**Kick-off: robot vacuum with a mop pad**

Our customers live in flats with hard floors, short rugs and pets. They want one floor robot that vacuums and wipes on the same trip. We plan 60,000 a year.

**Size and mass**
- Passes under furniture with 110 mm of clearance and between chair legs 360 mm apart. At most 370 mm long. Soft bristles don't count.
- At most 4.2 kg without water.

**Cleaning**
- 8,000 Pa of suction at full power.
- Suction mouth at least 180 mm wide, wiped path at least 250 mm.
- The pad must rub at dried spots, not merely be dragged over them.
- Dust must come out of right-angled room corners.
- Room for 0.3 litres of dust and 0.22 litres of water.

**Driving**
- 0.25 m/s on hard floor, and over door thresholds of 15 mm.
- Finds its way in the dark and steers round low objects such as shoes and bowls.
- Notices a touch at the front or either side, stops at stairs, and stops when picked up.

**Energy**
- Two hours of normal cleaning at a mean draw of 37 W.
- Full again within five hours on our existing dock. The dock gives 20 V and 1.5 A through two sprung contacts, 60 mm apart and 52 mm above the floor, which meet the robot's rear.

**Owner**
- Empties the dust from above, without turning the robot over.
- Fills the water, changes the pad and clears wound-up hair without tools.
- Changes the battery with a screwdriver.

**Safety**
- IEC 60335-2-2. Water must stay away from the battery and the main electronics.

Shape, drive, materials, processes and suppliers are open.

The designer's answer:

Positions are in mm: x to the robot's left, y rearward from the front, z up from the floor.

**What the brief means in loads**

With water the robot weighs 3.7 + 0.22 = 3.9 kg, or 38 N. The worst wheel case is all of it on one tyre. The longest duty is 2 h × 37 W = 74 Wh. Dust, hair and water reach everything under the belly.

**1. A square front on a round rear**

A round body 360 wide leaves 180 × (√2 − 1) = 75 mm between its rim and a room corner. A square front brings the side brush's axis within 34 mm of the corner, and its tufts reach 52. The body is 325 wide and 334 long, with a rear arc of R159 about the middle of the axle. In exchange, the front corners sweep about 235 mm from the turning centre, so the robot must back out of a corner before it turns.

**2. Roller ahead, bin in the middle, water behind**

- The roller lies at y 38.5, ahead of the wheels, so its mouth can be 211 wide.
- The bin stands directly behind it and lifts out upward. A bin at the rear would need a duct between fan and battery, where less than 52 mm is free and the throat is 60 wide.
- The tank slides out rearward under a bay roof, which keeps water below the electronics. Over each of the tank's four ledges the roof has an opening of 16 × 4.6, which would let water up, so a glued cap plugs it. The latch hooks into a blind recess. Only the slot for the contacts is still open.
- Inside, the bin is 132 × 56 × 57 = 0.42 litres. Filter, rails, lid recesses, seal and draft leave about 0.34.

**3. Wheels on sprung gear arms**

A fixed wheel would lose its load when the front climbs a threshold. Each wheel therefore swings on an arm 58 long and drops 26 mm.

- A motor on the wheel's axis would reach x 74, into the battery, which extends to x 101. It sits on the arm's pivot instead, ahead of the tyre.
- The spring gives 0.85 N/mm × 23.6 mm = 20 N. At the tyre that is 20 × 25.8 / 57.9 = 9 N.
- Four spur stages give 2 × 2.71 × 3.33 × 3.5 = 63 to 1. At 85 rpm the 70 mm tyre runs 0.31 m/s.
- Pad drag of about 3 N and rolling drag of about 2 N need 0.09 N m a wheel. The drive is rated at 0.2 and peaks at 0.6. With half the robot's weight on it, a tyre slips at about 19 N × 0.8 × 0.035 m = 0.53 N m.
- Two 688 bearings carry each axle. The full 38 N puts about 46 N on the inner one, under a tenth of its static rating of about 570 N.
- A switch over each arm trips near the end of the drop and reports a lifted robot.

**4. Roller and side brush**

- The roller turns at 1,050 rpm. 0.05 N m takes 5.5 W from an 8 W motor.
- The motor must stand 35 mm or more from the roller's axis to clear its chamber. Two gear stages alone span 27, so an idler stretches the train to 51.
- Blades and bristles wind in a V toward the throat in the middle.
- The guard unclips, so hair can be cleared by hand.
- The side brush has its own gearmotor, 180 rpm and 0.04 N m.

**5. A pad that shakes sideways**

Two spinning discs of 125 mm would need about 0.8 × 3.7 N × 42 mm = 0.12 N m, and a reducer in a tank only 24 high. An eccentric of 1 mm needs 0.8 × 3.7 N × 1 mm = 3 mN m for friction, and its flat motor is rated at 10. At 30 Hz a spot under the 106 mm long pad gets up to about ten double strokes. Four springs press the pad down. A pump feeds six 0.8 mm holes.

**6. Seeing and touching**

- The laser scans at z 87 and works in the dark. It raises the height from 81 to 97, within the limit of 110. A camera in the front looks for objects below its beam.
- The bumper moves 3 mm to the rear and 1.8 to each side. Slots with 45° flanks turn a side hit into rearward travel, so two light barriers see hits from the front and from both sides.
- The side brush takes the right front corner, so a third drop sensor watches the right flank. Two more sit at the front and two at the rear.

**7. Power and cables**

- Eight 18650 cells of 3.0 Ah give 14.4 V × 6 Ah = 86 Wh. Cells of 2.6 Ah would give 75 Wh, just 1% more than the longest duty takes.
- Full suction draws 7 A, so the fuse is 8 A and each battery pole enters the board on three contacts.
- The main switch cuts every drive.
- The looms to the rear leave the board's edges, pass the bin and run through two forks beside the wheel hoods, with slack at the arms.
- The tank is fed through spring pins that stay dead until a fourth pin finds it.

**Making it at 60,000 a year**

- Shells, arms, ducts, guard and ledge caps: injection-moulded ABS. Shells are 2.8 thick with 1.5° of draft, small housings about 2 with mostly 0.6°.
- Bin and tank: moulded PC. The tank's lid is welded on.
- Gears: moulded acetal and nylon, paired unlike on unlike. Motor pinions: hobbed brass.
- Tyres, roller blades and floor lip: TPE moulded onto their carriers.
- Bumper spring and charging contacts: stamped strip. Gaskets and pad: die-cut.
- Bought: motors, fan, laser, camera, battery, sensors, pump, filter, bearings, bristles, screws.

**Putting it together**

1. Build arms, roller drive, roller, tank and bin as units.
2. Glue the ledge caps into the chassis, and fit drop sensors, bumper spring and brush motor to it.
3. Lay in the arms, screw on their hoods, hook in the springs.
4. Add roller housing, ducts, fan, contacts, laser, camera and board.
5. Slide on the bumper, insert the bin, plug in the top shell's leads and screw the shell on from below.
6. Fit battery and belly covers, then roller, guard, side brush and tank.

For service, once the tank is out, the battery comes out through a hatch with four screws.

**Check against the brief**

- Height 97 of at most 110, width 325 of 360, length 334 of 370: met.
- Mass 3.7 kg of at most 4.2: met.
- Suction: the fan is rated at 8,000 Pa. At the mouth, to be tested.
- Mouth 211 wide for 180, pad 290 wide for 250, rubbing stroke 2 mm: met.
- Corners: reach met on the right only, with 52 for 34. There is no brush on the left, so the robot must approach with its right side to the wall. Whether the dust comes out is to be tested.
- Dust about 0.34 litres for 0.3: met. Water estimated at 0.22 litres: to be measured.
- Speed 0.31 m/s for 0.25: met.
- Threshold: missed as yet. The bumper's edge at 18.5 clears 15, and the 36° chin slides up it. Climbing is to be tested, since a smooth tyre on a sharp 15 mm edge would need friction of 1.4. The tread blocks and the robot's momentum must help. At a friction of 0.8 it fails, so the tyre needs deeper tread blocks, sized by test. With the wheels up on a 15 mm step, the pad's front edge is only 15 × 102 / 144 = 10.6 high and may catch. Off the floor the mop plate hangs 1.5 lower still, so it needs a lift of over 15 − 10.6 + 1.5 = 5.9 mm. The belly must rise for that, out of the 13 mm of height in hand, since the plate reaches under the battery and the tank has no volume to spare. Behind its front edge the pad still rides up over the step, which is to be tested.
- Dark, low objects, touch, stairs, lifting: sensors provided, to be tested. Touch at the sides is missed behind y 103, where the bumper ends. Its wings must run back to the axle at y 175, with a window for the wall sensor, and the flanks under them must draw in from x 161 to 158.
- Two hours: 14.4 × 6 / 37 = 2.3 h at the pack's nominal capacity, so met with a new pack. Once aged below 74 / 86.4 = 86% of its capacity, it falls short. Question to the buyer: must an aged pack still last two hours? It would then need cells of more than 3.0 Ah, and the charging time worked out anew. Full suction lasts about 50 minutes.
- Charging: estimated under four hours for 75 Wh, so under 4 × 1.15 = 4.6 for this pack's 86, to be tested. Dock contacts: 2 × 158.7 × sin 11° = 60.6 apart for 60, each 12 wide and from z 44 to 60 for 52, so met.
- Rugs: vacuuming them on a wiping trip is missed as yet. The pad doesn't lift, so it must be peeled off first, and the hook tape then hangs as low as 2 mm above the floor and may catch pile. To be tested. The plate's lift must clear the pile too.
- Emptying, filling, pad, and hair on roller and side brush without tools, battery with a screwdriver: met. Hair behind a drive wheel: missed, since the wheel's screw is reached only with the arm out. Hair on the support rollers' pins: missed too, since welded or screwed covers hold them. The pins need open snap seats, and the rollers a notch for a fingernail, since only 4 mm of them stands out to pull on. Question to the buyer: may service clear the drive wheels?
- IEC 60335-2-2: to be tested. Water kept from battery and board: missed, since it can still pass at the contacts and the battery hatch. The contacts need a gasket that also closes their slot above them. The hatch needs one too, and for it a ledge along its rear edge, where only 232.4 − 229.2 = 3.2 mm lies between battery and bay.
- Volume: the processes suit 60,000. Not costed.

Other trade-offs: the rear support roller sits on the tank, so the tank must stay in for dry cleaning. The roller has no speed sensor, so only motor current shows a jam. At the plate's lowest position little more than 1 mm of the cam's shoe still drives it.

The model below doesn't have these changes yet: the gaskets at contacts and battery hatch, the deeper tread, the plate lift, the longer wings and the support rollers' snap seats. I hold its release for them and for the buyer's answers on the drive wheels and the aged pack.

design.py (build123d, millimetres) builds the pieces and their assembly, and ends with product, the parts list, where each made piece names the folder of its shop programs. Its other words: bodies: what moves as one, the first standing still; joins: how the copies of a body hold; joints: a tree, each at 0 in the pose drawn; stops: copies that meet at the end of a range; loops: pins that close a linkage; couples: gears, screws, belts and cables; followers: pushed along until they touch; rolls: how it runs on the floor; springs: their two ends; cables: drawn only; order: each copy with the way it comes from, and how far; show: about six seconds of the product at work; along: threaded on before the wire is fixed; bends: pressed aside as the other moves; limbs: a latch, tab or flap that bends as part of its piece; yearly: how many are made in a year; spec: the ratings, loads, sizes and flows of such a product; drives: what moves each axis; tools: tool points with their payload. Part 1 of 4:

FILE: design.py
"""D-shaped robot vacuum with a vibrating mop. y runs rearward from the bumper's face, +x is the robot's left."""
import functools
import math

from build123d import *


# Mouldings
WALL, THIN = 2.8, 2.0  # shells; small housings
DRAFT, SHELL_DRAFT = 0.6, 1.5
EAR_T = 3.5  # ears by which housings are screwed down
BIG = {"boss": 6.5, "pilot": 2.4, "hole": 3.2}  # for thread-forming screws 2.9
SMALL = {"boss": 5.2, "pilot": 1.8, "hole": 2.5, "head": 4.8}  # for thread-forming screws 2.2

# Body
WIDTH, HEIGHT = 325, 97
BELLY, SEAM, DECK = 10, 44, 79  # heights above the floor
FLOOR, CEILING = BELLY + WALL, DECK - WALL
AXLE_Y, REAR_R = 175, 159
FRONT_Y, FRONT_HALF, SHOULDER_HALF = 5.7, 157, 161  # the flanks stand back behind the bumper's wings
CHIN_Y, CHIN_ANGLE = 18, 36  # the belly rises ahead of this line, in one ramp with the guard's face
BEVEL = [(140, BELLY), (156, 19.5), (160, 26)]  # radius and height of the belly's rise to the rear wall
BEVEL_Y = 131
CURB = 18  # height of the rims on which roller housing and inlet duct stand
POSTS = [(78.5, 105), (-78.5, 105), (145, 22), (143, 94), (137, 206), (-137, 206)]
BAY_POSTS = [(44, 298), (-44, 298)]
POST_D, POST_BORE, POST_TOP = 12, 8, 65
RIB_T = 1.8  # ribs from (x, y) to (x, y), on both sides
WALL_RIBS = [(143.5, 112, 170, 112), (143.5, 140, 170, 140), (143.5, 165, 170, 165), (143.5, 184, 170, 184), (112, 92.5, 112, 97.5), (117, 217.5, 117, 234), (96.5, 234, 170, 234), (96.5, 252, 170, 252)]
FLOOR_RIBS = [(69.5, 118, 103, 118), (69.5, 134, 103, 134), (92, 101, 92, 146)]
ROOF_RIBS = [(-53, 261, 96, 261), (-53, 285, 96, 285), (-53, 306, 85, 306), (14, 231, 14, 306)]
TOP_RIBS = [(-170, 14, 170, 14), (106, 112, 170, 112), (24, 231, 170, 231), (50, 262, 170, 262), (-140, 310, 140, 310), (64, 208.5, 64, 340)]
LABEL = [(-92, 151), (-45, 151), (-35, 161), (-35, 226), (-92, 226)]
LOOM_FORK = ((82, 102), 134, (52, 68))  # keeps the looms beside each wheel's hood: x, y, heights of its slot

# Drop sensors: x, y, angle, height of the shelf
CLIFFS = [(-75.5, 12, 180, 20), (136.5, 12, 180, 20), (-145, 88, 270, 13), (113.5, 273, -49, 21), (-113.5, 273, 229, 21)]
CLIFF_HOLE, CLIFF_POCKET, CLIFF_SOCKET, CLIFF_FLANGE = (23, 7), (25, 8), (28, 10.4), 1.2
CLIFF_H, CLIFF_RIM, CLIFF_EAR, CLIFF_EAR_T = 7, 7, 15.8, 1.5  # each is screwed to its socket's rim by an ear
CLIFF_NOTCH = (6, 5.2, 14.6)  # beside the rear windows: length, reach from their middle, height of its roof

# Bumper
BUMPER_END, BUMPER_Z, BUMPER_T, BUMPER_TRAVEL = 103, (18.5, 78), 2.4, 3  # its lower edge clears a threshold of 18
BUMPER_SWAY, BUMPER_VEE = 1.8, 45  # its travel to each side, which the flanks of its slots turn rearward at this angle; slots and the leaf's tips have silicone grease
RAIL_X, RAIL_END, RAIL_T, RAIL_PLAY = 153, 96, 3.6, 0.25  # a rail in each wing runs in the seam between the shells
TONGUE_X, TONGUE_W, TONGUE_Z, LIMIT_Y, LIMIT_SEAT = 57.5, 12, (30, 33), 9.5, 23
LEAF_Y, LEAF_Z, LEAF_SILL, LEAF_W, LEAF_T, LEAF_R = 11, 36, 19.5, 6, 0.4, 2
LEAF_ROOT, LEAF_ANGLE, LEAF_TIP, LEAF_HOLES = 10, 15, 4, 5
BUMP_X, BUMP_Y, BUMP_GAP, BUMP_PITCH = 106, 12.2, 0.9, 13  # beams of the optical switches, the travel at which a flag cuts each, their screws
FORK, FORK_SLOT, FLAG = (6, 11, 13), (8, 5), (8, 2.2)  # a switch's width, depth and height; depth and height of its slot; a flag's section
PANE, PANE_SEAT, CAMERA_WINDOW, CAMERA_Z = (140, 20, 1.1), 1.4, (50, 13), 58  # the pane lies under the bumper's face

# Gears: module, teeth, profile shift
PINION, PINION_L, PINION_BORE, PINION_EDGE = (0.5, 14, 0.3), 4.5, 2.33, 0.2  # bonded to the motor's shaft with retaining compound
FIRST = ((0.5, 28, -0.3), (0.5, 14, 0.3))
SECOND = ((0.5, 38, -0.3), (0.6, 12, 0.3))
THIRD = ((0.6, 40, -0.3), (0.7, 12, 0.3))
AXLE_GEAR, IDLER, ROLLER_GEAR = (0.7, 42, -0.3), (0.6, 41, -0.3), (0.6, 34, 0.3)
BACKLASH, GEAR_Z, GEAR_WEB, GEAR_PIN, PIN_FLOOR = 0.05, (2.7, 12.3), 3.7, (2, 14), 0.9
CASE_H, CASE_WALL, GRIP = 13, 1.8, 0.05  # grip: interference of steel pressed into plastic
BEARING = (8, 16, 5)  # 688: bore, outside, width
HEX, HEX_L, END_PLAY = 6.5, 4, 0.2
MOTOR_D, MOTOR_SHAFT, MOTOR_BOSS, MOTOR_SCREWS = 27.7, 2.3, 10, [(0, 8), (0, -8)]
WHEEL_MOTOR_L, ROLLER_MOTOR_L = 32.6, 37.8


def centres(*meshes):
    """Where the shafts of a straight gear train stand, from the motor on."""
    steps = [a[0] * (a[1] + b[1]) / 2 for a, b in meshes]
    return [sum(steps[:k]) for k in range(len(steps) + 1)]


# Drive wheels
TYRE_D, TYRE_W, TYRE_X, TREAD, BLOCKS, HUB_D, TYRE_LIP = 70, 16, 107, 2, 13, 60, 0.8
WHEEL_MESHES = [(PINION, FIRST[0]), (FIRST[1], SECOND[0]), (SECOND[1], THIRD[0]), (THIRD[1], AXLE_GEAR)]
ARM_SHAFTS = centres(*WHEEL_MESHES)
ARM_L, ARM_X, ARM_RADII = ARM_SHAFTS[-1], 124, {0: 17, 2: 14, 3: 15.2, 4: 18}
ARM_SCREWS = [(13, 12), (13, -12), (46, 16), (46, -16)]
PIVOT_Z, ARM_DROP = 38, 27
ARM_SLOPE = math.degrees(math.asin((PIVOT_Z - TYRE_D / 2) / ARM_L))
PIVOT_Y = AXLE_Y - ARM_L * math.cos(math.radians(ARM_SLOPE))
JOURNAL_D, TRUNNION_D, COLLAR_D, COLLAR_L = 31.4, 8, 20, 10
LUG_R, LUG_W, LUG_T, LUG_LEAN, LUG_ROOT = 26.5, 7, 4, 13, 12
LUG_FLARE, LUG_RIB = ARM_DROP - LUG_LEAN, (23, 2.4, 10)  # its rear flank stands upright at full drop; height, thickness and depth of the rib along it
WELL_X, WELL_Y, WELL_NOTCH, WELL_FRONT = (104.5, 142), (131, 216), (129, 195), 99
HOOD_TOP, HOOD_SCREWS = 58, [(112, 91), (149.8, 165), (117, 224)]
SPRING_X, SPRING_D, SPRING_WIRE = ARM_X + CASE_H - LUG_T / 2, 8, 1.0
SPRING_COILS, SPRING_FREE, SPRING_HOOK = 34, 61, 7  # wound open; its lengths are over the hooks
ANCHOR_Y, ANCHOR_D = 192, 4  # the peg for its rear hook

# Roller
ROLLER_X, ROLLER_Y, ROLLER_Z, ROLLER_R, ROLLER_HALF = 9, 38.5, 18, 18, 104
CORE_R, SLEEVE_R, CORE_ENDS, CORE_END_D = 8, 10.2, (-110, 111.5), 21
ROWS, TWIST, BLADE_PHASE, BLADE_T, TUFT_PITCH = 3, 65, -5, 1.5, 3
CORE_BORE, BACK_W, BACK_END = 11.6, 4, 101.5  # the strips' backs are bonded to the bare core, in lanes of the sleeve between its end rings
TRIM, TRIM_R = 92, 15.8  # the ends of the rows are trimmed so that the side brush passes under them
BAR_PITCH, BAR_W, BAR_GAP = 53, 2.6, 5
BARS = [(k - 1.5) * BAR_PITCH for k in range(4)]
CHAMBER_R, DOG_HEX = 19.2, 13
ROLLER_MESHES = [(PINION, SECOND[0]), (SECOND[1], IDLER), (IDLER, ROLLER_GEAR)]
DRIVE_SHAFTS = centres(*ROLLER_MESHES)
DRIVE_X, DRIVE_SLOPE, DRIVE_RADII = 124.5, 50, {0: 15.2, 2: 15.2, 3: 13.4}
DRIVE_SCREWS, DRIVE_EARS = [(12, 13.2), (12, -13.2), (42, 14), (42, -14)], [(21, 19.5), (35, -19.5)]
DRIVE_SEAT, DOG_L, DOG_WEB = -2, 7, 5.4
CORE_TURN = (DRIVE_SLOPE - 90) % 60  # the core's hexagon lines up with the dog's
BULGE_X, BULGE_R = 143, 15.8
GUARD_X, GUARD_Y, GUARD_Z, MOUTH_X, MOUTH_Y = (-112, 124), (17.5, 75), 4, (-97, 114), 22
STRIP_X, STRIP_Y, LIP_Y = (-104, 119), 55, (46, 59)
CATCH_X, CATCH_W, CATCH_NOTCH, TOES = 60, 20, 29, (-30, 30, 80)
CATCH_T, CATCH_BITE = 1.6, 1
LAND_Z, LAND_Y = 2.5, (50, 53)  # a low land on the guard's end beside the gear's bulge, and its rear slope
HOUSING_Y, HOUSING_SHELF = 81, 27
HOUSING_SCREWS = [(103, 90), (-103, 90), (-118, 62)]
THROAT_X, THROAT_TOP, THROAT_Y = (-21, 39), 44, 83.5

# Support rollers
SUPPORT_D, SUPPORT_L, SUPPORT_PIN = 12, 13, (2, 20)
SUPPORTS = [(86.5, 67), (-86.5, 67), (0, 319)]
RAMP_END, RAMP_W = 97, 21

# Side brush
BRUSH, BRUSH_D, BRUSH_RECESS, BRUSH_ARMS = (-137, 21.5), 24, 28.5, 4
BRUSH_OFFSET, BRUSH_SLEEVE, BRUSH_REACH, BRUSH_Z, BRUSH_TURN = 13.5, 13, 50, 4.5, 2
BRUSH_SEAT, BRUSH_RIM, BRUSH_SHAFT, BRUSH_SCREWS = 22, 15.5, 5, [(14.5, 12), (10, 43), (-11.5, 41)]

# Belly covers
HATCH_X, HATCH_Y, HATCH_T = (27, 104.3), (152, 229.5), 1.6
HATCH_SCREWS, HATCH_EARS = [(73.5, 149), (22.5, 195), (22.5, 222), (102, 234)], (90, 0, 0, -90)
CHANNEL = [(22, 151.5, 2), (22, 169, 12), (15, 185, 12), (15, 229, 2)]
CHANNEL_SCREWS, CHANNEL_T = [(-25, 166.5), (19.7, 183)], 1.5
BATTERY, BATTERY_AT = (70, 74.6, 38), (66.3, 191.9)  # 4 x 2 cells 18650
BATTERY_RIBS, BATTERY_PLUG, CUSHION = (42, 84), (60, 172), (16, 20)
CUSHIONS = [(x, BATTERY_AT[1] + s * 17) for x in BATTERY_RIBS for s in (1, -1)]  # on the pack, under the top shell's ribs

# Air path
BIN_HALF, BIN_Y, BIN_TOP, BIN_WALLS = 68, (85, 145), 78, 68
FILTER_X, FILTER_T, FILTER_H, WINDOW_X, WINDOW_Z = (-62, 18), 10, 53.5, (-58, 14), (23, 63)
DUCT_Y, GASKET_T, GASKET_W, GASKET_GAP = 146.5, 3, 4, 2.1  # soft microcellular urethane, 12 kPa at this squeeze, faced with slip film: the bin lifts with about 8 N
BIN_LID_Z, BIN_LID_T, BIN_SKIRT, BIN_SEAL_T, BIN_SEAL_GAP = 71.5, 1.8, 3, 2, 1.45
BIN_KNUCKLE, BIN_PIN, BIN_OPEN = 2.7, (2, 10), 144
BIN_HINGE = (BIN_HALF - 7, BIN_LID_Z + BIN_KNUCKLE)  # x, z
BIN_CATCH_Y, BIN_CATCH_W, BIN_BARB, BIN_LIP, BIN_CATCH_TURN = 123, 20, (52, -69.5), (43.5, -74.5), 4.5  # barb and finger lip: z, x
FAN, FAN_D, FAN_Z, FAN_INLET, FAN_EARS = (-57, 193), 72, 36, 32, (41, (20, 165, 225))
DUCT_W, DUCT_TOP, DUCT_SCREWS = 50, 33.9, [(-86, 186), (-28, 190)]
EXHAUST_X, EXHAUST_Y, EXHAUST_Z, EXHAUST_SCREWS = (-90, -54), 233, (45.5, 66), [(-50, 248), (-50, 280)]
VENT_ANGLES = [21.6 + 1.6 * k for k in range(8)]

# Tank and mop
BAY_HALF, BAY_Y, BAY_Z, BAY_FLARE = 95, 232.4, 36.5, ((95, 285.5), (107, 304))
LEDGES, LEDGE_L = (249, 273), 14
TANK_HALF, TANK_Y, TANK_TOP = 91.5, 233, 34
TANK_POSTS, TANK_SEAT = [(39, 316), (-39, 316)], 25
DRY_X, DRY_Y, PUMP_AT, FILLER = (-28.5, 22), 284, (-21, 266, 27), (62, 272)
FILLER_D, FILLER_SINK, FILLER_CAP, FILLER_TAB = 13, 0.9, (18.6, 1), (8, 16)  # the hole, the sinking in which the plug's cap and pull tab lie, and these two
LATCH_HALF, LATCH_Y, BARB_Y, LATCH_TURN, THUMB_Z = 11, 296, 318, 3.5, 27
PINS_SCREWS, PINS_SEAT = [(13.5, BAY_Y - 5.2), (-13.5, BAY_Y - 5.2)], 31
CASTER_Y, CASTER_HALF, CASTER_TOP, CASTER_SCREWS = (303, 330), (24.5, 28.5), 22, [(26, 316), (-26, 316)]
CRANK, THROW, CAM_BEARING, CAM_Z, SHOE = (4.5, 264), 1, (8, 12, 3.5), 6.6, 15  # the bearing is an MR128
CAM_FLANGE, CAM_BEARING_GRIP, CAM_SHAFT_GRIP = 0.8, 0.02, 0.1  # the cam's flange carries the bearing; its interference in the bearing and on the motor's shaft
MOP_MOTOR_SIZE, MOP_BOSS, MOP_SHAFT, CRANK_SCREWS, CRANK_ROOF, MOTOR_GASKET_T = (32, 18), 8, 3, 12.5, BELLY + 2, 1
MOP_MOTOR_Z = CRANK_ROOF + THIN + 0.85 * MOTOR_GASKET_T
PLATE_DROP, PLATE_RISE = 1.5, 2  # the plate floats on four springs, which with its weight press the pad on the floor with 2.4 to 3.7 N
MOP_SPRING_D, MOP_SPRING_WIRE, MOP_SPRING_COILS, MOP_SPRING_FREE, MOP_SPRING_L = 9, 0.4, 4, 14, 7.5
GUIDES, GUIDE_D, GUIDE_Z = [(x, y) for x in (-60, 60) for y in (256, 292)], 5, 8.4
HAT_Z = GUIDE_Z + PLATE_DROP + 1.6
DRIP_Y, DRIPS, DRIP_D = 240, [34 * (k - 2.5) for k in range(6)], 0.8  # the pump fills a closed channel in bursts, and these holes meter it evenly
DRIP_STRIP, DRIP_CHANNEL = (176, 7, 1.3), (173, 4, 2)
OUTLET_Z = 19.5  # where the pump's tube enters the channel's boss
PILE_T, BACKING_T, TAPE, PLATE_T = 1.5, 2, (50, 16, 1), 1.8
PLATE_Z = PILE_T + BACKING_T + TAPE[2]
TAPES = [(s * x, y) for x, y in ((108, 232), (48, 229), (28, 284)) for s in (1, -1)]
PAD = [(145, 217, 5), (145, 232, 20), (137, 253.5, 5), (112.5, 255, 16), (93.5, 274, 16), (93.5, 300, 5), (72, 314, 120), (48.5, 323.5, 6), (32, 299, 14)]
PLATE = [(141, 219, 4), (141, 236, 1), (146.5, 238, 1), (138.8, 256, 6), (113.5, 257.5, 14), (96, 275, 14), (96, 301.5, 7), (73, 316.3, 120), (47.5, 326.5, 8), (30.7, 301.5, 12)]
RIB_PITCH, RIB_GAP, RIB_ANGLE, PAD_BORDER = 13, 3.5, 45, 3

# Top side
COVER_T, COVER_INSET, COVER_BOSS = 2.4, 4.8, 5.5
COVER_SCREWS = [(s * x, y) for x, y in ((120, 24), (147, 140), (82, 282)) for s in (1, -1)]
LID_HALF, LID_Y, HINGE_Y, HINGE_R, LID_OPEN = 100, 72, 202, 5.5, 95
HINGE_Z, HINGE_PIN, KNUCKLE = DECK + COVER_T - HINGE_R, (2, 14), (7, 8)
LID_FINS, STOP_Y, STOP_T = [17.5 * k for k in range(-5, 6)], HINGE_Y + HINGE_R + 0.5, 2.6
DISH, DISH_Y, MAGNET, MAGNET_AT = (36, 5), (56, 81), (8, 1), (27, 78.5)  # a finger's way under the lid's edge; two magnets keep it shut with about 4 N
LASER, LASER_Z, HEAD_D, CAP_D, CAP_Z = (0, 262), 56, 60, 80, 83
LASER_EARS, CAP_POSTS = [(30, -28), (-30, -28), (28, 30), (-28, 30)], (35, 4)
BUTTONS, BUTTON_D, ROCKER, ROCKER_Z = [(12, 42), (-12, 42)], 14, (0, 172), 73.5
SPEAKER_ANGLE, SPEAKER_D, SPEAKER_SEAT = -(VENT_ANGLES[0] + VENT_ANGLES[-1]) / 2, 28, 5
CONTACT_ANGLES, CONTACT, CONTACT_T, CONTACT_R, CONTACT_HOLE = (11, -11), (12, 15, 16), 0.5, 1, 10.7  # width, foot, height
WALL_EYE_Y, EYE = 124, (12, 8, 10)  # width, height, depth

# Main board
BOARD_X, BOARD_Y, BOARD_Z, BOARD_T, BOARD_R, TACT_H = (-110, 74), (29, 79), 54, 1.6, 2, 9.5
BOARD_SCREWS = [(-92, 38.5), (56, 38.5), (-92, 64), (56, 64), (0, 62)]
CAMERA_SCREWS, CAMERA_SEAT = [(27, 23), (-27, 23)], 48
# Sockets: ways, pitch, x, y, angle; those of one size have the same pins
SOCKETS = {
    "battery": (7, 2.5, 13.5, 74, 0), "dock": (2, 2.5, 30.5, 74, 0), "speaker": (2, 2, 40, 74, 0), "left wheel": (8, 2, 56, 74, 0),
    "roller": (4, 2.5, 69.5, 63, 90), "left rear": (4, 2, 69.5, 50, 90), "left front": (4, 2, 69.5, 38, 90), "tank": (5, 2, -12, 74, 0),
    "camera": (6, 2, 0, 33.5, 0), "laser": (7, 2, -45, 74, 0), "fan": (6, 2.5, -64, 74, 0), "right wheel": (8, 2, -84, 74, 180),
    "right rear": (4, 2, -101, 74, 0), "flank": (4, 2, -105, 62, 90), "side brush": (3, 2, -105, 50.5, 90), "right front": (4, 2, -105, 38, 90),
}
PLUG_H = 8


def socket_name(ways, pitch):
    return f"Socket {'PH' if pitch == 2 else 'XH'}{ways}"


def sin(a):
    return math.sin(math.radians(a))


def cos(a):
    return math.cos(math.radians(a))


def tan(a):
    return math.tan(math.radians(a))


def polar(r, a, about=(0, 0)):
    return about[0] + r * cos(a), about[1] + r * sin(a)


def moved(points, by):
    return [(x + by[0], y + by[1]) for x, y in points]


def mirrored(points):
    return [(-p[0], *p[1:]) for p in points]


def both(half):
    """A symmetric outline from the corners of its left half."""
    return [*half, *reversed([p for p in mirrored(half) if p[0]])]


def frame(origin, z, x):
    return Plane(origin, x_dir=x, z_dir=z).location


def arm_place(side):
    """An arm's origin is the motor's face; z points outboard, x along the gears to the axle."""
    return frame((side * ARM_X, PIVOT_Y, PIVOT_Z), (side, 0, 0), (0, cos(ARM_SLOPE), -sin(ARM_SLOPE)))


def rim_place(angle, r=REAR_R, z=SEAM):
    """On the rear arc, turned from the middle toward the right side; y points outward."""
    return Pos(0, AXLE_Y, z) * Rot(0, 0, angle) * Pos(0, r, 0)


def spot(place, *point):
    return tuple((place * Pos(*point)).position)


SIDES = (1, -1)
DRIVE_PLACE = frame((DRIVE_X, *polar(DRIVE_SHAFTS[-1], DRIVE_SLOPE, (ROLLER_Y, ROLLER_Z))), (1, 0, 0), (0, -cos(DRIVE_SLOPE), -sin(DRIVE_SLOPE)))
ROLLER_PLACE = frame((ROLLER_X, ROLLER_Y, ROLLER_Z), (1, 0, 0), (0, 0, -1))
EYE_PLACES = [rim_place(0), Pos(-SHOULDER_HALF, WALL_EYE_Y, SEAM) * Rot(0, 0, 90)]
FAN_SCREWS = [polar(FAN_EARS[0], a, FAN) for a in FAN_EARS[1]]
CONTACT_SCREWS = [spot(rim_place(a, REAR_R - 0.3), 0, -CONTACT_HOLE)[:2] for a in CONTACT_ANGLES]
CAP_SCREWS = [polar(CAP_POSTS[0], 45 + 360 * k / CAP_POSTS[1]) for k in range(CAP_POSTS[1])]
EYE_Y, EYE_Z = PIVOT_Y - LUG_R * sin(LUG_LEAN), PIVOT_Z + LUG_R * cos(LUG_LEAN)  # where the spring hooks into the arm
SPRING_Y = EYE_Y - 0.2 - SPRING_WIRE / 2  # the end of the front hook, which bears on both edges of the eye
LUG_FLANK = LUG_R * sin(LUG_FLARE) + LUG_W / 2  # from the pivot
SPRING_L = round(ANCHOR_Y + ANCHOR_D / 2 + SPRING_WIRE - SPRING_Y, 1)

# Lever microswitch 12.8 x 6.5 x 5.8
SWITCH, SWITCH_PITCH, LEVER_HINGE, LEVER_L, LEVER_LIFT = (12.8, 6.5, 5.8), 6.5, (-5.4, 5.2), 12.8, 18
SWITCH_PRESSED = 5.3  # from its holes to the lever's face, where every switch has tripped
# A hanging wheel presses it flat; it trips in the last 3 to 7 of the wheel's 26 of drop, and a threshold of 18 takes only 10
DROP_SWITCH = (SPRING_X - 13.5, PIVOT_Y + LUG_FLANK + SWITCH_PRESSED)


# Sketches

def outline(corners):
    """A sketch through corners (x, y), or (x, y, radius) where they are rounded."""
    if sum(a[0] * b[1] - a[1] * b[0] for a, b in zip(corners, [*corners[1:], corners[0]])) < 0:
        corners = corners[::-1]
    points, turns = [Vector(*c[:2]) for c in corners], []
    for k, (corner, p) in enumerate(zip(corners, points)):
        r = corner[2] if len(corner) > 2 else 0
        back, on = (points[k - 1] - p).normalized(), (points[(k + 1) % len(points)] - p).normalized()
        half = back.get_angle(on) / 2
        turns.append((p + back * r / tan(half), p + (back + on).normalized() * (r / sin(half) - r), p + on * r / tan(half)) if r else (p,))
    edges = []
    for turn, after in zip(turns, [*turns[1:], turns[0]]):
        if len(turn) > 1:
            edges.append(Edge.make_three_point_arc(*turn))
        if (after[0] - turn[-1]).length > 1e-6:
            edges.append(Edge.make_line(turn[-1], after[0]))
    return Face(Wire(edges))


def rect(xs, ys, r=0):
    return outline([(xs[0], ys[0], r), (xs[1], ys[0], r), (xs[1], ys[1], r), (xs[0], ys[1], r)])


def span(middle, size):
    return middle - size / 2, middle + size / 2


def wider(ends, by):
    return ends[0] - by, ends[1] + by


def disc(d, at=(0, 0)):
    return Face(Wire.make_circle(d / 2, Plane((at[0], at[1], 0))))


def discs(d, points):
    return [disc(d, p) for p in points]


def oval(length, width, at=(0, 0), angle=0):
    return Pos(*at) * Rot(0, 0, angle) * link(-(length - width) / 2, width / 2, (length - width) / 2, width / 2)


def link(xa, ra, xb, rb):
    """Two circles on the x axis and their common tangents."""
    a = math.degrees(math.acos((ra - rb) / (xb - xa)))
    p, q, r, s = polar(ra, a, (xa, 0)), polar(ra, -a, (xa, 0)), polar(rb, -a, (xb, 0)), polar(rb, a, (xb, 0))
    return Face(Wire([Edge.make_three_point_arc(p, (xa - ra, 0), q), Edge.make_line(q, r), Edge.make_three_point_arc(r, (xb + rb, 0), s), Edge.make_line(s, p)]))


def hexagon(flats):
    return outline([polar(flats / 2 / cos(30), 60 * k) for k in range(6)])


def merged(first, *others):
    return Compound(first.fuse(*others).faces()).clean().faces()[0]


def common(a, b):
    return (a & b).faces()[0]


def less(a, *others):
    return a.cut(*others).faces()


def grown(sketch, by):
    return Face(sketch.outer_wire().offset_2d(by, kind=Kind.INTERSECTION)) if by else sketch


def teeth(module, count, shift, gap_first=False):
    """Involute spur teeth of 20 degrees; a tooth points to +x, or a gap to -x."""
    pitch = module * count / 2
    base, tip, root = pitch * cos(20), pitch + module * (1 + shift), pitch - module * (1.25 - shift)
    involute = lambda r: math.degrees(math.tan(t := math.acos(min(base / r, 1))) - t)
    half = lambda r: math.degrees((module * (math.pi / 2 + 2 * shift * tan(20)) - BACKLASH) / (2 * pitch)) + involute(pitch) - involute(r)
    low = max(base, root) if base - root > 0.05 else root
    flank, step, edges = [low, 0.6 * low + 0.4 * tip, tip], 360 / count, []
    for k in range(count):
        a = k * step + gap_first * (180 + step / 2)
        up, down = [polar(r, a - half(r)) for r in flank], [polar(r, a + half(r)) for r in flank[::-1]]
        feet = polar(root, a - half(low)), polar(root, a + half(low)), polar(root, a + step - half(low))
        edges += [Edge.make_line(feet[0], up[0])] if low > root else []
        edges += [Edge.make_three_point_arc(*up), Edge.make_line(up[-1], down[0]), Edge.make_three_point_arc(*down)]
        edges += [Edge.make_line(down[-1], feet[1])] if low > root else []
        edges.append(Edge.make_line(feet[1], feet[2]))
    return Face(Wire(edges))


# Features

ALONG_X = Plane.YZ  # sketches in (y, z)
ALONG_Y = Plane((0, 0, 0), x_dir=(0, 0, 1), z_dir=(0, 1, 0))  # sketches in (z, x)


def prism(sketch, start, end, draft=DRAFT, plane=Plane.XY):
    """The sketch extruded from start to end; it narrows toward end by the draft."""
    solid = Solid.extrude(Pos(0, 0, start) * sketch, (0, 0, end - start))
    if draft:
        sides = [f for f in solid.faces() if abs(f.normal_at().Z) < 0.5]
        solid = solid.draft(sides, Plane((0, 0, start), z_dir=(0, 0, end - start)), draft)
    return plane.location * solid


def pad(sketches, start, end, draft=DRAFT, plane=Plane.XY, mode=Mode.ADD):
    add([prism(s, start, end, draft, plane) for s in (sketches if isinstance(sketches, list) else [sketches])], mode=mode)


def pocket(sketches, start, end, draft=DRAFT, plane=Plane.XY):
    pad(sketches, start, end, draft, plane, Mode.SUBTRACT)


def holes(d, points, start, end, plane=Plane.XY):
    pocket(discs(d, points), start, end, DRAFT if abs(end - start) > 3 else 0, plane)


def bosses(points, foot, top, screw=BIG, deep=9):
    """Bosses from foot to top, with the pilot hole of a thread-forming screw."""
    way = math.copysign(1, top - foot)
    pad(discs(screw["boss"] + 2 * abs(top - foot) * tan(DRAFT), points), foot, top)
    holes(screw["pilot"], points, top, top - way * deep)


def spun(profile, angle=360):
    """A profile of (radius, z) revolved about z."""
    return Solid.revolve(Plane.XZ.location * outline(profile), angle, Axis.Z)


def bearing_seat(at, mouth, floor):
    """A lead-in, a drafted guide, and the straight land that grips the outer ring."""
    r, way = (BEARING[1] - GRIP) / 2, math.copysign(1, mouth - floor)
    add(Pos(*at) * spun([(0, mouth), (r + 0.4, mouth), (r + 0.04, mouth - way * 0.4), (r, floor + way * 2.8), (r, floor), (0, floor)]), mode=Mode.SUBTRACT)


def top_edges(part):
    return part.faces().filter_by(Plane.XY).sort_by(Axis.Z)[-1].outer_wire().edges()


def bottom_edges(part):
    return part.faces().filter_by(Plane.XY).sort_by(Axis.Z)[0].outer_wire().edges()


# Body

def plan(inset=0):
    """The body's outline at the seam."""
    half = [(FRONT_HALF, FRONT_Y, 6), (FRONT_HALF + 1, BUMPER_END + BUMPER_TRAVEL + 2, 8), (SHOULDER_HALF, 116, 8), (SHOULDER_HALF, 141, 20), (REAR_R, 151, 20), (REAR_R, AXLE_Y + REAR_R, REAR_R)]
    return grown(outline(both(half)), -inset)


@functools.cache
def rises(inset=0):
    """What the chin and the rear bevel take from under the belly."""
    chin = [(CHIN_Y + inset * tan(CHIN_ANGLE / 2) + 2 / tan(CHIN_ANGLE), BELLY + inset - 2), (0, BELLY + inset / cos(CHIN_ANGLE) + CHIN_Y * tan(CHIN_ANGLE)), (0, 0)]
    (r0, z0), (r1, z1), (r2, z2) = BEVEL
    bevel = [(r0 - (r1 - r0) / 10 - inset * 0.3, z0 - (z1 - z0) / 10 + inset), (r1 - inset * 0.7, z1 + inset * 0.75, 6 - inset), (r2 - inset * 0.85, z2 + inset * 0.5), (REAR_R + 9, z2 + inset * 0.5), (REAR_R + 9, z0 - 2)]
    ramp = [(BEVEL_Y - inset * 0.4 - 4, BELLY + inset - 4), (BEVEL_Y - inset * 0.4 + 20, BELLY + inset + 20), (AXLE_Y, BELLY + inset + 20), (AXLE_Y, BELLY - 4)]
    with BuildPart() as rise:
        pad([outline([(z, side * r, *round_) for r, z, *round_ in bevel]) for side in SIDES], BEVEL_Y - 5, AXLE_Y, 0, ALONG_Y)
        pad(outline(ramp), -WIDTH, WIDTH, 0, ALONG_X, Mode.INTERSECT)
        add(Pos(0, AXLE_Y) * spun(bevel, 180))
        pad(outline(chin), -WIDTH, WIDTH, 0, ALONG_X)
    return rise.part


@functools.cache
def hull(inset=0):
    with BuildPart() as body:
        pad(plan(inset), SEAM, BELLY + inset, SHELL_DRAFT)
        fillet(bottom_edges(body), 3 - inset * 0.7)
        add(rises(inset), mode=Mode.SUBTRACT)
    return body.part


def well(side, grow=0, front=WELL_FRONT):
    (x0, x1), (xn, yn), y1 = WELL_X, WELL_NOTCH, WELL_Y[1]
    corners = [(x0 - grow, front - grow), (x1 + grow, front - grow), (x1 + grow, yn + grow, 6 + grow), (xn + grow, yn + grow, 4 - grow), (xn + grow, y1 + grow, 3 + grow), (x0 - grow, y1 + grow, 3 + grow)]
    return outline(corners if side > 0 else mirrored(corners))


def bay(grow=0):
    (xa, ya), (xb, yb) = BAY_FLARE
    return outline(both([(BAY_HALF + grow, BAY_Y - grow), (xa + grow, ya - grow * 0.3), (xb + grow * 1.2, yb), (xb + grow * 1.2, AXLE_Y + REAR_R + 5)]))


def finger_bay(grow=0):
    """Room for a thumb over the tank's latch."""
    return rect(span(0, 2 * (LATCH_HALF + 3 + grow)), (BARB_Y + THIN - grow, AXLE_Y + REAR_R + 5))


def bin_catch_room(grow=0):
    """Only this end of the bay takes the bin's catch, so that the bin goes in one way round."""
    return rect((BIN_LIP[1] - 1 - grow, THIN - BIN_HALF), span(BIN_CATCH_Y, BIN_CATCH_W + 2.5 + 2 * grow), 1 + grow)


def hatch_outline(grow=0):
    return merged(rect(wider(HATCH_X, grow), wider(HATCH_Y, grow), 2 + grow), *[oval(14 + 2 * grow, 8 + 2 * grow, polar(3, a, at), a) for at, a in zip(HATCH_SCREWS, HATCH_EARS)])


def channel_outline(inset=0, front=0):
    corners = [(x - inset, y, r) for x, y, r in CHANNEL]
    corners[0], corners[-1] = (corners[0][0], corners[0][1] + inset + front, 2), (corners[-1][0], corners[-1][1] - inset, 2)
    return outline(both(corners))


def duct_outline(inset=0):
    """The inlet duct seen from above: the plenum behind the filter, and the run under the fan."""
    return merged(rect(wider(WINDOW_X, GASKET_W - inset), (DUCT_Y + 1 + inset, DUCT_Y + 9.5 - inset)), duct_run(inset))


def duct_run(inset=0):
    r = DUCT_W / 2 - inset
    return outline([(FAN[0] - r, DUCT_Y + 1 + inset), (FAN[0] + r, DUCT_Y + 1 + inset), (FAN[0] + r, FAN[1] + r, r), (FAN[0] - r, FAN[1] + r, r)])


def exhaust_outline(inset=0, reach=REAR_R - WALL - 1.2):
    return common(rect(wider(EXHAUST_X, -inset), (EXHAUST_Y + inset, AXLE_Y + REAR_R)), disc(2 * reach, (0, AXLE_Y)))


def fan_outlet(grow=0):
    return wider((FAN[0] - 30, FAN[0] - 6), grow)


def ribs(lines):
    """Ribs along x or y from (x, y) to (x, y), and their mirror images."""
    boxes = [((xa, xb) if xa != xb else span(xa, RIB_T), (ya, yb) if ya != yb else span(ya, RIB_T)) for xa, ya, xb, yb in lines]
    return [rect(xs, ys) for xs, ys in boxes] + [rect((-xs[1], -xs[0]), ys) for xs, ys in boxes if xs[0] > 0]


def front_wall_cores(start):
    """Windows for the bumper's tongues and pilot holes for its spring."""
    windows = [prism(rect((TONGUE_Z[0], TONGUE_Z[1] + 0.8), span(s * TONGUE_X, TONGUE_W + 2 * BUMPER_SWAY + 0.5)), start, LIMIT_Y + 4, 0, ALONG_Y) for s in SIDES]
    return windows + [prism(disc(SMALL["pilot"], (LEAF_Z, s * LEAF_HOLES)), start, LEAF_Y + 7, 0, ALONG_Y) for s in SIDES]


def rail_slots():
    """Where the bumper's rails run, half in the chassis and half in the top shell."""
    ends = RAIL_X - BUMPER_SWAY - 0.1, WIDTH / 2 + 5
    return [prism(rect(span(SEAM, RAIL_T + 2 * RAIL_PLAY), sorted(s * x for x in ends)), 1, RAIL_END + BUMPER_TRAVEL + 1, plane=ALONG_Y) for s in SIDES]


FOOT, ROOF = BELLY + 1, BAY_Z + WALL
LIMITS = [(s * TONGUE_X, LIMIT_Y) for s in SIDES]
BUMP_SCREWS = [(s * BUMP_X + k * BUMP_PITCH / 2, BUMP_Y) for s in SIDES for k in SIDES]
CLIFF_SCREWS = [(*polar(CLIFF_EAR, angle, (x, y)), shelf + CLIFF_RIM) for x, y, angle, shelf in CLIFFS]
# Screw bosses of the chassis: places, foot, top, screw, depth of the pilot hole
CHASSIS_BOSSES = [
    (both(HOOD_SCREWS[::2]), FOOT, PIVOT_Z, BIG, 22), (both(HOOD_SCREWS[1:2]), FOOT, PIVOT_Z, BIG, 19),
    (HOUSING_SCREWS + DUCT_SCREWS, FOOT, CURB, BIG, 6.6), (FAN_SCREWS, FOOT, FAN_Z, BIG, 22),
    (moved(BRUSH_SCREWS, BRUSH), FOOT, BRUSH_SEAT, BIG, 8), (moved(LASER_EARS, LASER), ROOF - 1, LASER_Z, BIG, 16), (EXHAUST_SCREWS, ROOF - 1, EXHAUST_Z[0], BIG, 7.5),
    (PINS_SCREWS, FOOT, PINS_SEAT, SMALL, 16), (CONTACT_SCREWS, ROOF - 1, SEAM, SMALL, 6.5),
]


def chassis_bays():
    with BuildPart() as bays:
        # Tank bay, wheel wells, bin bay and battery bay
        pad(common(bay(WALL), plan(1.7)), FOOT, ROOF)
        pad([less(well(s, WALL), well(s))[0] for s in SIDES], FOOT, PIVOT_Z)
        pad(less(rect(span(0, 2 * BIN_HALF + 5), wider(BIN_Y, 2.5), 7), rect(span(0, 2 * BIN_HALF - 0.4), wider(BIN_Y, -0.2), 4.5),
                 rect(wider(THROAT_X, GASKET_W + 2), span(BIN_Y[0], 10)), rect((-BIN_HALF - 9, WINDOW_X[1] + GASKET_W + 2), span(BIN_Y[1], 10))), FOOT, BIN_WALLS)
        pocket(bin_catch_room(), BIN_WALLS + 1, BIN_LIP[0] - 1.5)
        pad(common(finger_bay(THIN), plan(1.2)), ROOF - 1, SEAM)
        (x, _), (y, _) = HATCH_X, HATCH_Y
        pad(common(hatch_outline(2), rect((0, WELL_X[0] - 1), (0, BAY_Y - 1))), FOOT, FLOOR + HATCH_T - 0.4, 0)
        pad(outline([(x + 2, y), (WELL_X[0] - 1, y), (WELL_X[0] - 1, y + 2.2), (x + 4, y + 2.2), (x + 4, BAY_Y - 1), (x + 2, BAY_Y - 1)]), FOOT, PIVOT_Z - 2)
        pad(discs(11.5, HATCH_SCREWS), FOOT, BELLY + 5.6)
        pad(discs(SMALL["boss"], HATCH_SCREWS + CHANNEL_SCREWS), FOOT, BELLY + 11)
        pad(channel_outline(2.6, 3), FOOT, FLOOR + 9.6)
        # Rims for roller housing, inlet duct and exhaust duct
        pad(less(rect((GUARD_X[0] - 2, DRIVE_X - 0.5), (ROLLER_Y - 1.5, HOUSING_Y)), rect((GUARD_X[0] - 0.3, DRIVE_X), (0, HOUSING_Y - THIN))), FOOT, CURB)
        pad(less(duct_outline(), duct_outline(THIN)), FOOT, CURB)
        pad(less(exhaust_outline(), exhaust_outline(THIN, REAR_R), rect(fan_outlet(0.5), span(EXHAUST_Y, 10))), ROOF - 1, EXHAUST_Z[0])
    return bays.part


def chassis_stands():
    with BuildPart() as stands:
        # Posts for the top shell, sockets of the drop sensors, tower of the side brush
        pad(discs(POST_D + 0.6, POSTS), FOOT, POST_TOP)
        pad(discs(POST_D, BAY_POSTS), ROOF - 1, POST_TOP)
        add([prism(Pos(x, y) * Rot(0, 0, angle) * merged(oval(*CLIFF_SOCKET), oval(14, 7, (CLIFF_EAR - 3.5, 0))), FOOT, shelf + CLIFF_RIM) for x, y, angle, shelf in CLIFFS])
        pad(common(merged(disc(BRUSH_RECESS + 4.4, BRUSH), rect((-FRONT_HALF, BRUSH[0]), span(BRUSH[1], 11))), plan(2)), FOOT, BRUSH_SEAT)
        # Pocket of the bumper's spring, bosses of its limit screws, stands of its switches, ledges for the guard's toes
        pad(rect(span(0, 98), (FRONT_Y + 1.4, LEAF_Y + 2.6)), FOOT, SEAM)
        pad([rect(span(s * LEAF_HOLES, 4.4), (LEAF_Y + 1, LEAF_Y + 6.1)) for s in SIDES], FOOT, LEAF_Z + 3)
        pad([rect(span(x, 5.6), (FRONT_Y + 1.4, y + 3.6), 1) for x, y in LIMITS], FOOT, TONGUE_Z[0])
        pad([rect(span(x, 5.4), (FRONT_Y + 1.4, y + 3), 1) for x, y in BUMP_SCREWS], FOOT, SEAM)
        pad([rect(span(x, 12), (LEAF_Y + 2, GUARD_Y[0])) for x in TOES], FOOT, CURB - 2.3)
        # Seats of the infrared eyes, with lugs behind; the rear one stands on the finger bay
        seat = lambda place, width, ys: [Pos(0, 0, -SEAM) * place * rect(span(s * 6.5, width), ys) for s in SIDES]
        pad(seat(EYE_PLACES[1], 2, (-EYE[2] - 2.6, -1.6)), FOOT, SEAM)
        pad([lug for place in EYE_PLACES for lug in seat(place, 1.2, (-EYE[2] - 2.1, -EYE[2] - 0.1))], SEAM, SEAM + 4)
    return stands.part


def chassis_ribs():
    with BuildPart() as webs:
        pad([common(r, plan(2.2)) for r in ribs(WALL_RIBS)], FOOT, PIVOT_Z - 2)
        pad(ribs(FLOOR_RIBS), FOOT, CURB - 0.5)
        pad(ribs(ROOF_RIBS), ROOF - 1, ROOF + 3.2)
        (x0, x1), y, (slot, top) = LOOM_FORK
        pad([rect(sorted((s * x0, s * x1)), span(y, 2.6)) for s in SIDES], FOOT, top)
        pocket([rect(sorted((s * (x0 + 3.5), s * (x1 - 2.6))), span(y, 6)) for s in SIDES], top + 1, slot)
        add([prism(disc(screw["boss"] + 2 * (top - foot) * tan(DRAFT), p), foot, top) for points, foot, top, screw, deep in CHASSIS_BOSSES for p in points])
    return webs.part


def gear_bulge(inset=0):
    """The belly's bulge over the roller's gear."""
    y0, y1 = wider((ROLLER_Y, ROLLER_Y), BULGE_R)
    trough = outline([(y0 + 1.8, ROLLER_Z + 2), (y0 + 2, ROLLER_Z - BULGE_R + 2, BULGE_R - 2), (y1 - 2, ROLLER_Z - BULGE_R + 2, BULGE_R - 3), (y1 - 1.4, ROLLER_Z + 2)])
    with BuildPart() as bulge:
        pad(trough if inset else disc(2 * BULGE_R, (ROLLER_Y, ROLLER_Z)), DRIVE_X - 1 - inset, BULGE_X, 0, ALONG_X)
        pad(rect((0, BULGE_X - inset), (0, HOUSING_Y)), ROLLER_Z + 3 if inset else FLOOR - 0.5, 0, 1 if inset else 5, mode=Mode.INTERSECT)
    return bulge.part


def belly_openings():
    with BuildPart() as cuts:
        pad(merged(rect(wider(GUARD_X, 0.3), wider(GUARD_Y, 0.3)), *[rect(span(s * CATCH_X, CATCH_W + 4), (GUARD_Y[1], GUARD_Y[1] + 2.2)) for s in SIDES]), 0, CURB + 1, 0)
        pad([rect(span(x, 13), span(GUARD_Y[0], 6.4)) for x in TOES], CURB + 2, CURB - 2.3, 0)
        pad([well(s, front=WELL_Y[0]) for s in SIDES], FLOOR + 8, BELLY - 1)
        pad(bay(), BELLY - 1, BAY_Z)
        pad(finger_bay(), BAY_Z - 1, SEAM - 1.8)
        pad(hatch_outline(0.4), BELLY - 1, BELLY + HATCH_T, 0)
        pad(rect((HATCH_X[0] + 4, WELL_X[0] - WALL), (HATCH_Y[0] + 2.2, BAY_Y - WALL)), BELLY + 7, BELLY + 1)
        pad(discs(8.4, HATCH_SCREWS), BELLY, BELLY + 3.6, 0)
        pad(discs(SMALL["pilot"], HATCH_SCREWS + CHANNEL_SCREWS), BELLY - 1, BELLY + 9.4)
        pad(channel_outline(5, 3), BELLY - 1, BELLY + 10)
        pad(outline(LABEL), BELLY - 1, BELLY + 0.4, 0)
        pad(disc(BRUSH_RECESS, BRUSH), BELLY - 1, BRUSH_SEAT - THIN)
        pad(disc(9.2, BRUSH), BRUSH_SEAT - 3, BRUSH_SEAT + 1, 0)
        add([prism(oval(*CLIFF_HOLE, (x, y), a), shelf + 0.5, BELLY - 1, -DRAFT) for x, y, a, shelf in CLIFFS])
        add([prism(oval(*CLIFF_POCKET, (x, y), a), shelf, POST_TOP + 1, -DRAFT) for x, y, a, shelf in CLIFFS])
        pad([Pos(x, y) * Rot(0, 0, a) * rect(span(0, CLIFF_NOTCH[0]), sorted((0, -math.copysign(CLIFF_NOTCH[1], x)))) for x, y, a, shelf in CLIFFS[3:]], BELLY, CLIFF_NOTCH[2])
    return cuts.part


def chassis_holes():
    with BuildPart() as cuts:
        pad(discs(POST_BORE + 0.3, POSTS), BELLY - 1, POST_TOP - 3.4)
        pad(discs(POST_BORE - 0.2, BAY_POSTS), BAY_Z - 1, POST_TOP - 3.4)
        pad(discs(BIG["hole"], POSTS + BAY_POSTS), POST_TOP - 4, POST_TOP, 0)
        pad(discs(BIG["boss"] + 0.3, POSTS + BAY_POSTS), POST_TOP, POST_TOP - 1, 0)
        pad(discs(SMALL["head"], LIMITS), BELLY, LIMIT_SEAT)
        pad(discs(SMALL["pilot"], LIMITS), LIMIT_SEAT, TONGUE_Z[0])
        pad(discs(2.8, LIMITS), SEAM, TONGUE_Z[1])
        # Pilot holes, the pocket of the bumper's spring, saddles of the wheel arms
        add([prism(disc(screw["pilot"], p), top, top - deep) for points, foot, top, screw, deep in CHASSIS_BOSSES for p in points])
        pad(rect(span(0, 94), (0, LEAF_Y + 0.1)), SEAM + 1, LEAF_SILL)
        pad(discs(SMALL["pilot"], BUMP_SCREWS), SEAM, SEAM - 12)
        add([prism(disc(SMALL["pilot"], (x, y)), z, z - 6.5) for x, y, z in CLIFF_SCREWS])
        add(front_wall_cores(0) + rail_slots())
        add([saddle for side in SIDES for saddle in saddles(side)])
    return cuts.part


def saddles(side):
    """The two bores in which a wheel arm swings, half in the chassis and half in its hood."""
    return [prism(disc(d + 0.3, (PIVOT_Y, PIVOT_Z)), side * (x - 4), side * (x + 4), 0, ALONG_X) for d, x in zip((JOURNAL_D, TRUNNION_D), WELL_X)]


def make_chassis():
    ledge = TANK_TOP - 0.2
    with BuildPart() as chassis:
        add(hull())
        add(hull(WALL), mode=Mode.SUBTRACT)
        add([chassis_bays(), chassis_stands(), chassis_ribs()])
        add(rises(), mode=Mode.SUBTRACT)
        add([gear_bulge(), *[ramp(x) for x, y in SUPPORTS[:2]]])
        add([gear_bulge(THIN), *[ramp(x, THIN) for x, y in SUPPORTS[:2]], belly_openings(), chassis_holes()], mode=Mode.SUBTRACT)
        # Ledges that carry the tank, with a window over each, which a cap closes; the blind recess for its latch and the slot for its spring pins
        pad([rect(span(s * (BAY_HALF - 1), 4), span(y, LEDGE_L)) for s in SIDES for y in LEDGES], ledge, ledge - WALL, 0)
        windows = [prism(rect(span(s * (BAY_HALF - 2), 4.6), span(y, LEDGE_L + 2)), ROOF + 1, ledge, 2) for s in SIDES for y in LEDGES]
        add([*windows, prism(rect(span(0, 14), (BARB_Y - 6, BARB_Y + 0.1)), BAY_Z + 1.4, BAY_Z - 1, 0), prism(rect(span(0, 16.3), (BAY_Y - 4, BAY_Y + 2)), ROOF + 1, TANK_SEAT)], mode=Mode.SUBTRACT)
    return chassis.part


def ramp(x, inset=0):
    with BuildPart() as wedge:
        pad(rect(span(x, RAMP_W + 1 - 1.2 * inset), (GUARD_Y[1] - 4, RAMP_END + 9)), FLOOR + 0.1 if inset else BELLY + 0.5, GUARD_Z, 22)
        start = GUARD_Y[1] + 0.3 + inset * 1.1
        pad(outline([(start, BELLY + 3), (start + 0.1, GUARD_Z + 1 + inset * 1.4), (RAMP_END, BELLY + inset), (RAMP_END + 2, BELLY + 3)]), x - RAMP_W, x + RAMP_W, 0, ALONG_X, Mode.INTERSECT)
        if inset:
            pocket(rect(span(x, 2 * RAMP_W), (HOUSING_Y - THIN - 0.1, HOUSING_Y + 0.1)), 0, CURB)
    return wedge.part


def make_ledge_cap():  # plugs the window over a ledge; z = 0 is the top of the bay's roof, x points outboard
    with BuildPart() as cap:
        pad(rect((-2.7, 4.2), span(0, LEDGE_L + 4), 1), 0, 1.2, 0)
        pad(rect(span(0, 4.3), span(0, LEDGE_L + 1.7)), 0, -2.4, 2)
    return cap.part


def make_hatch():
    with BuildPart() as hatch:
        pad(hatch_outline(), 0, HATCH_T, 0)
        pad(discs(8, HATCH_SCREWS), HATCH_T, 3.6, 2)
        holes(SMALL["head"], HATCH_SCREWS, 0, 2)
        holes(SMALL["hole"], HATCH_SCREWS, 2, 4)
        pad([rect(span(BATTERY_AT[0] + 22 * k, 1.2), span(BATTERY_AT[1], BATTERY[1] - 6)) for k in (-1, 0, 1)], HATCH_T, WALL, 0)  # the battery lies on these
    return hatch.part


def make_channel_cover():
    with BuildPart() as cover:
        pad(merged(channel_outline(), *[oval(14, 9, (x - math.copysign(2.5, x), y)) for x, y in CHANNEL_SCREWS]), 0, -CHANNEL_T, 0)
        pad(channel_outline(4.5), -CHANNEL_T, -CHANNEL_T - 1.4, 45)
        pocket(channel_outline(5.4), 0, -1.4, 45)
        pad(discs(8, CHANNEL_SCREWS), -CHANNEL_T, -CHANNEL_T - 1.4, 15)
        holes(SMALL["head"], CHANNEL_SCREWS, -CHANNEL_T - 2, -CHANNEL_T)
        holes(SMALL["hole"], CHANNEL_SCREWS, -CHANNEL_T, 0)
    return cover.part


def make_sensor_window():
    with BuildPart() as window:
        pad(grown(oval(*CLIFF_POCKET), -0.15), 0, CLIFF_FLANGE, 0)
        pad(oval(CLIFF_HOLE[0] - 1, CLIFF_HOLE[1] - 0.8), 0, -2, 5)
        pocket([rect(span(s * 5.2, 8), span(0, 3.4), 1.2) for s in SIDES], CLIFF_FLANGE, -0.6, 3)
        pocket(rect(span(0, 1.2), span(0, 9)), -2, -1.2, 0)  # parts the sender's half from the receiver's
    return window.part


@functools.cache
def top_skin(inset=0):
    with BuildPart() as skin:
        pad(plan(inset), SEAM, DECK - inset, SHELL_DRAFT)
        fillet(top_edges(skin), 3.8 - inset)
    return skin.part


def lid_outline(grow=0):
    return outline(both([(LID_HALF + grow, LID_Y - grow, 10 + grow), (LID_HALF + grow, HINGE_Y + HINGE_R + grow)]))


def button_pins():
    return [(0, BUTTONS[0][1] + s * BUTTON_D / 2) for s in SIDES]


def hinge_trough(grow=0):
    return rect(span(0, 2 * (LID_HALF + 0.5 + grow)), wider((HINGE_Y - HINGE_R - 0.3, STOP_Y), grow))


def hinge_room():
    return prism(hinge_trough(), DECK, HINGE_Z - HINGE_R - 0.3)

def make_top_shell():
    root = CEILING + 0.5
    rim = lambda angle, width: rim_place(angle, z=0) * rect(span(0, width), span(0, 12))
    with BuildPart() as shell:
        add(top_skin())
        add(top_skin(WALL), mode=Mode.SUBTRACT)
        pad([common(r, plan(2.2)) for r in ribs(TOP_RIBS)], root, CEILING - 4)
        # Trough of the lid's hinge, finger dish, collar of the bin, seats of main switch, speaker and buttons, ribs that press on the battery's cushions
        pad(hinge_trough(THIN), root, HINGE_Z - HINGE_R - 0.3 - THIN)
        pad(rect(span(0, DISH[0] + 3), (DISH_Y[0] - 1.5, BIN_Y[0] - 1), 5), root, DECK - DISH[1] - THIN, 15)
        pad(merged(rect(span(0, 2 * BIN_HALF + 5), wider(BIN_Y, 2.5), 7), bin_catch_room(1.9)), root, BIN_WALLS + 0.3)
        pad(rect(span(ROCKER[0], 30), span(ROCKER[1], 24), 4), root, ROCKER_Z - THIN)
        pad([rim_place(SPEAKER_ANGLE, z=0) * rect(span(s * (SPEAKER_D / 2 - 1), 2.4), (-SPEAKER_SEAT, -2.6)) for s in SIDES], root, SEAM + 6)
        pad(discs(3.05, button_pins()), root, CEILING - 2, 0)
        pad([rect(span(x, 1.9), span(BATTERY_AT[1], 64)) for x in BATTERY_RIBS], root, FLOOR + BATTERY[2] + GASKET_GAP)
        # Ribs that keep the drop switches on their pins
        pad([rect(span(s * DROP_SWITCH[0], 1.9), span(DROP_SWITCH[1] - 1.5, 6)) for s in SIDES], root, HOOD_TOP + SWITCH[2] + 0.2)
        bosses(POSTS + BAY_POSTS, root, POST_TOP - 1, deep=11)
        pad(discs(SMALL["boss"] + 4.6, COVER_SCREWS), root, DECK - COVER_BOSS - THIN)
        holes(SMALL["boss"] + 0.6, COVER_SCREWS, DECK, DECK - COVER_BOSS)
        holes(SMALL["hole"], COVER_SCREWS, DECK - COVER_BOSS, DECK - COVER_BOSS - THIN)
        add(hinge_room(), mode=Mode.SUBTRACT)
        pad(rect(span(0, 2 * LID_HALF), (STOP_Y, STOP_Y + STOP_T)), DECK, DECK + COVER_T, 0)  # stops the open lid along its whole width
        pocket([rect(span(s * (LID_HALF + 8.5), 18), span(HINGE_Y, HINGE_PIN[0] + 0.7)) for s in SIDES], HINGE_Z - 10, HINGE_Z + HINGE_PIN[0] / 2 + 0.1)
        pocket(merged(rect(span(0, 2 * BIN_HALF + 1.2), wider(BIN_Y, 0.6), 5), bin_catch_room()), DECK, BIN_WALLS)
        pocket(rect(span(0, DISH[0]), DISH_Y, 4), DECK, DECK - DISH[1], 15)
        holes(MAGNET[0] + 0.1, [MAGNET_AT], DECK, DECK - MAGNET[1] - 0.05)
        pocket(rect(span(ROCKER[0], 25.4), span(ROCKER[1], 19.4), 2), DECK, ROCKER_Z)
        pocket(rect(span(ROCKER[0], 19.2), span(ROCKER[1], 13)), ROCKER_Z, ROCKER_Z - 3, 0)
        holes(BUTTON_D + 0.6, BUTTONS, CEILING - 1, DECK + 1)
        # Turret of the laser
        pad(disc(CAP_D + 5, LASER), DECK, CAP_Z, 20)
        pocket(disc(CAP_D - 0.4, LASER), CEILING, CAP_Z - WALL, 10)
        holes(HEAD_D + 3, [LASER], CEILING, CAP_Z + 1)
        holes(SMALL["hole"], moved(CAP_SCREWS, LASER), CEILING, CAP_Z + 1)
        # Notches in the wall: camera, bumper's flags and rails, infrared eyes, charging contacts, exhaust, speaker
        pocket(rect(span(0, 48), (0, 12)), SEAM - 1, CAMERA_Z + 9, 1)
        pocket([rect(span(s * BUMP_X, FLAG[0] + 2 * BUMPER_SWAY + 1), (0, 12)) for s in SIDES], SEAM - 1, SEAM + FORK[2] / 2 + 2.5, 1)
        add(rail_slots(), mode=Mode.SUBTRACT)
        pocket([rim(0, EYE[0] + 0.2), rect(span(-SHOULDER_HALF, 12), span(WALL_EYE_Y, EYE[0] + 0.2))], SEAM - 1, SEAM + EYE[1])
        pocket([rim(a, CONTACT[0] + 0.8) for a in CONTACT_ANGLES], SEAM - 1, SEAM + CONTACT[2] + 0.3)
        for wide, ys, foot in ((2.8, (-7.5, -2.4), root), (2.2, (-3, -0.95), SEAM + CONTACT[2] + 1)):  # a rib backs each contact
            pad([rim_place(a, z=0) * rect(span(0, wide), ys) for a in CONTACT_ANGLES], foot, SEAM + 2)
        pocket([rim(a, 2.9) for a in VENT_ANGLES + [-a for a in VENT_ANGLES[2:-2]]], SEAM - 1, EXHAUST_Z[1] - THIN)
    return shell.part


def make_top_cover():  # z = 0 is its underside
    with BuildPart() as cover:
        r = FRONT_HALF - COVER_INSET
        pad(outline(both([(r, FRONT_Y + COVER_INSET, 4), (r, AXLE_Y + r, r)])), 0, COVER_T, 0)
        fillet(top_edges(cover), 1.2)
        bosses(COVER_SCREWS, 0, -COVER_BOSS, SMALL, COVER_BOSS + 0.4)
        pocket(merged(lid_outline(0.5), rect(span(0, 2 * LID_HALF + 1), (HINGE_Y, STOP_Y + STOP_T + 0.3)), rect(span(0, DISH[0]), (DISH_Y[0], LID_Y + 5), 4)), 0, COVER_T, 0)
        holes(CAP_D + 5.4, [LASER], 0, COVER_T)
        holes(BUTTON_D + 0.6, BUTTONS, 0, COVER_T)
    return cover.part


def make_lid():  # its origin is on the hinge
    top = HINGE_R
    with BuildPart() as lid:
        pad(outline([(LID_Y - HINGE_Y, top), (top, top, top), (top, 0), (top - COVER_T, 0), (top - COVER_T, top - COVER_T, top - COVER_T), (LID_Y - HINGE_Y, top - COVER_T)]), -LID_HALF, LID_HALF, 0, ALONG_X)
        for side in SIDES:
            r = KNUCKLE[0] / 2
            pad(outline([(-r - 0.2, top - 1), (-r, -r, r - 0.1), (r, -r, r - 0.1), (r + 0.1, r + 0.5), (0, top - 1)]), side * (LID_HALF - KNUCKLE[1]), side * LID_HALF, 0, ALONG_X)
        # Fins that bear in the trough, so that a push on the open lid spares the pins
        fin = outline([(-top - 0.05, top - 1), (-top, -top, top - 0.2), (top - 0.3, -top, top - 0.4), (top - 0.3, 0.5), (0, top - 1)])
        add([prism(fin, *span(x, 4), 0, ALONG_X) & prism(rect(span(x, 1.6), span(0, 4 * top)), top, -top - 1) for x in LID_FINS])
        pad(Pos(0, -HINGE_Y) * lid_outline(), top + 1, -top, 0, mode=Mode.INTERSECT)
        add(hinge_cores(LID_HALF + 1), mode=Mode.SUBTRACT)
        holes(MAGNET[0] + 0.1, moved([MAGNET_AT], (0, -HINGE_Y)), top - COVER_T, top - COVER_T + MAGNET[1] + 0.05)
    return lid.part


def hinge_cores(start):
    return [prism(disc(HINGE_PIN[0] - GRIP), s * start, s * (LID_HALF - KNUCKLE[1] + 1), 0, ALONG_X) for s in SIDES]


def make_laser_cap():
    high = HEIGHT - CAP_Z
    with BuildPart() as cap:
        pad(disc(CAP_D), high - 5, high, 3)
        fillet(top_edges(cap), 3)
        pocket(disc(CAP_D - 2 * THIN), high - 5, high - WALL, 15)
        bosses(CAP_SCREWS, high - 1, 0, SMALL, 12)
        pocket(less(disc(HEAD_D - 8), disc(HEAD_D - 11)), high, high - 0.4, 0)
    return cap.part


def make_button_pad():
    at, top = [(x, 0) for x, y in BUTTONS], WALL + COVER_T + 0.4
    with BuildPart() as keys:
        pad(oval(2 * BUTTONS[0][0] + BUTTON_D + 8, BUTTON_D + 8), 0, -1.2, 0)
        pad(discs(BUTTON_D, at), 0, top, 1)
        fillet(keys.edges().group_by(Axis.Z)[-1], 0.8)
        pocket(discs(BUTTON_D - 2.4, at), -1.2, top - THIN, 1)
        pad(discs(5, at), top - THIN, BOARD_Z + BOARD_T + TACT_H + 0.3 - CEILING, 2)
        holes(2.7, moved(button_pins(), (0, -BUTTONS[0][1])), 0, -1.2)
    return keys.part
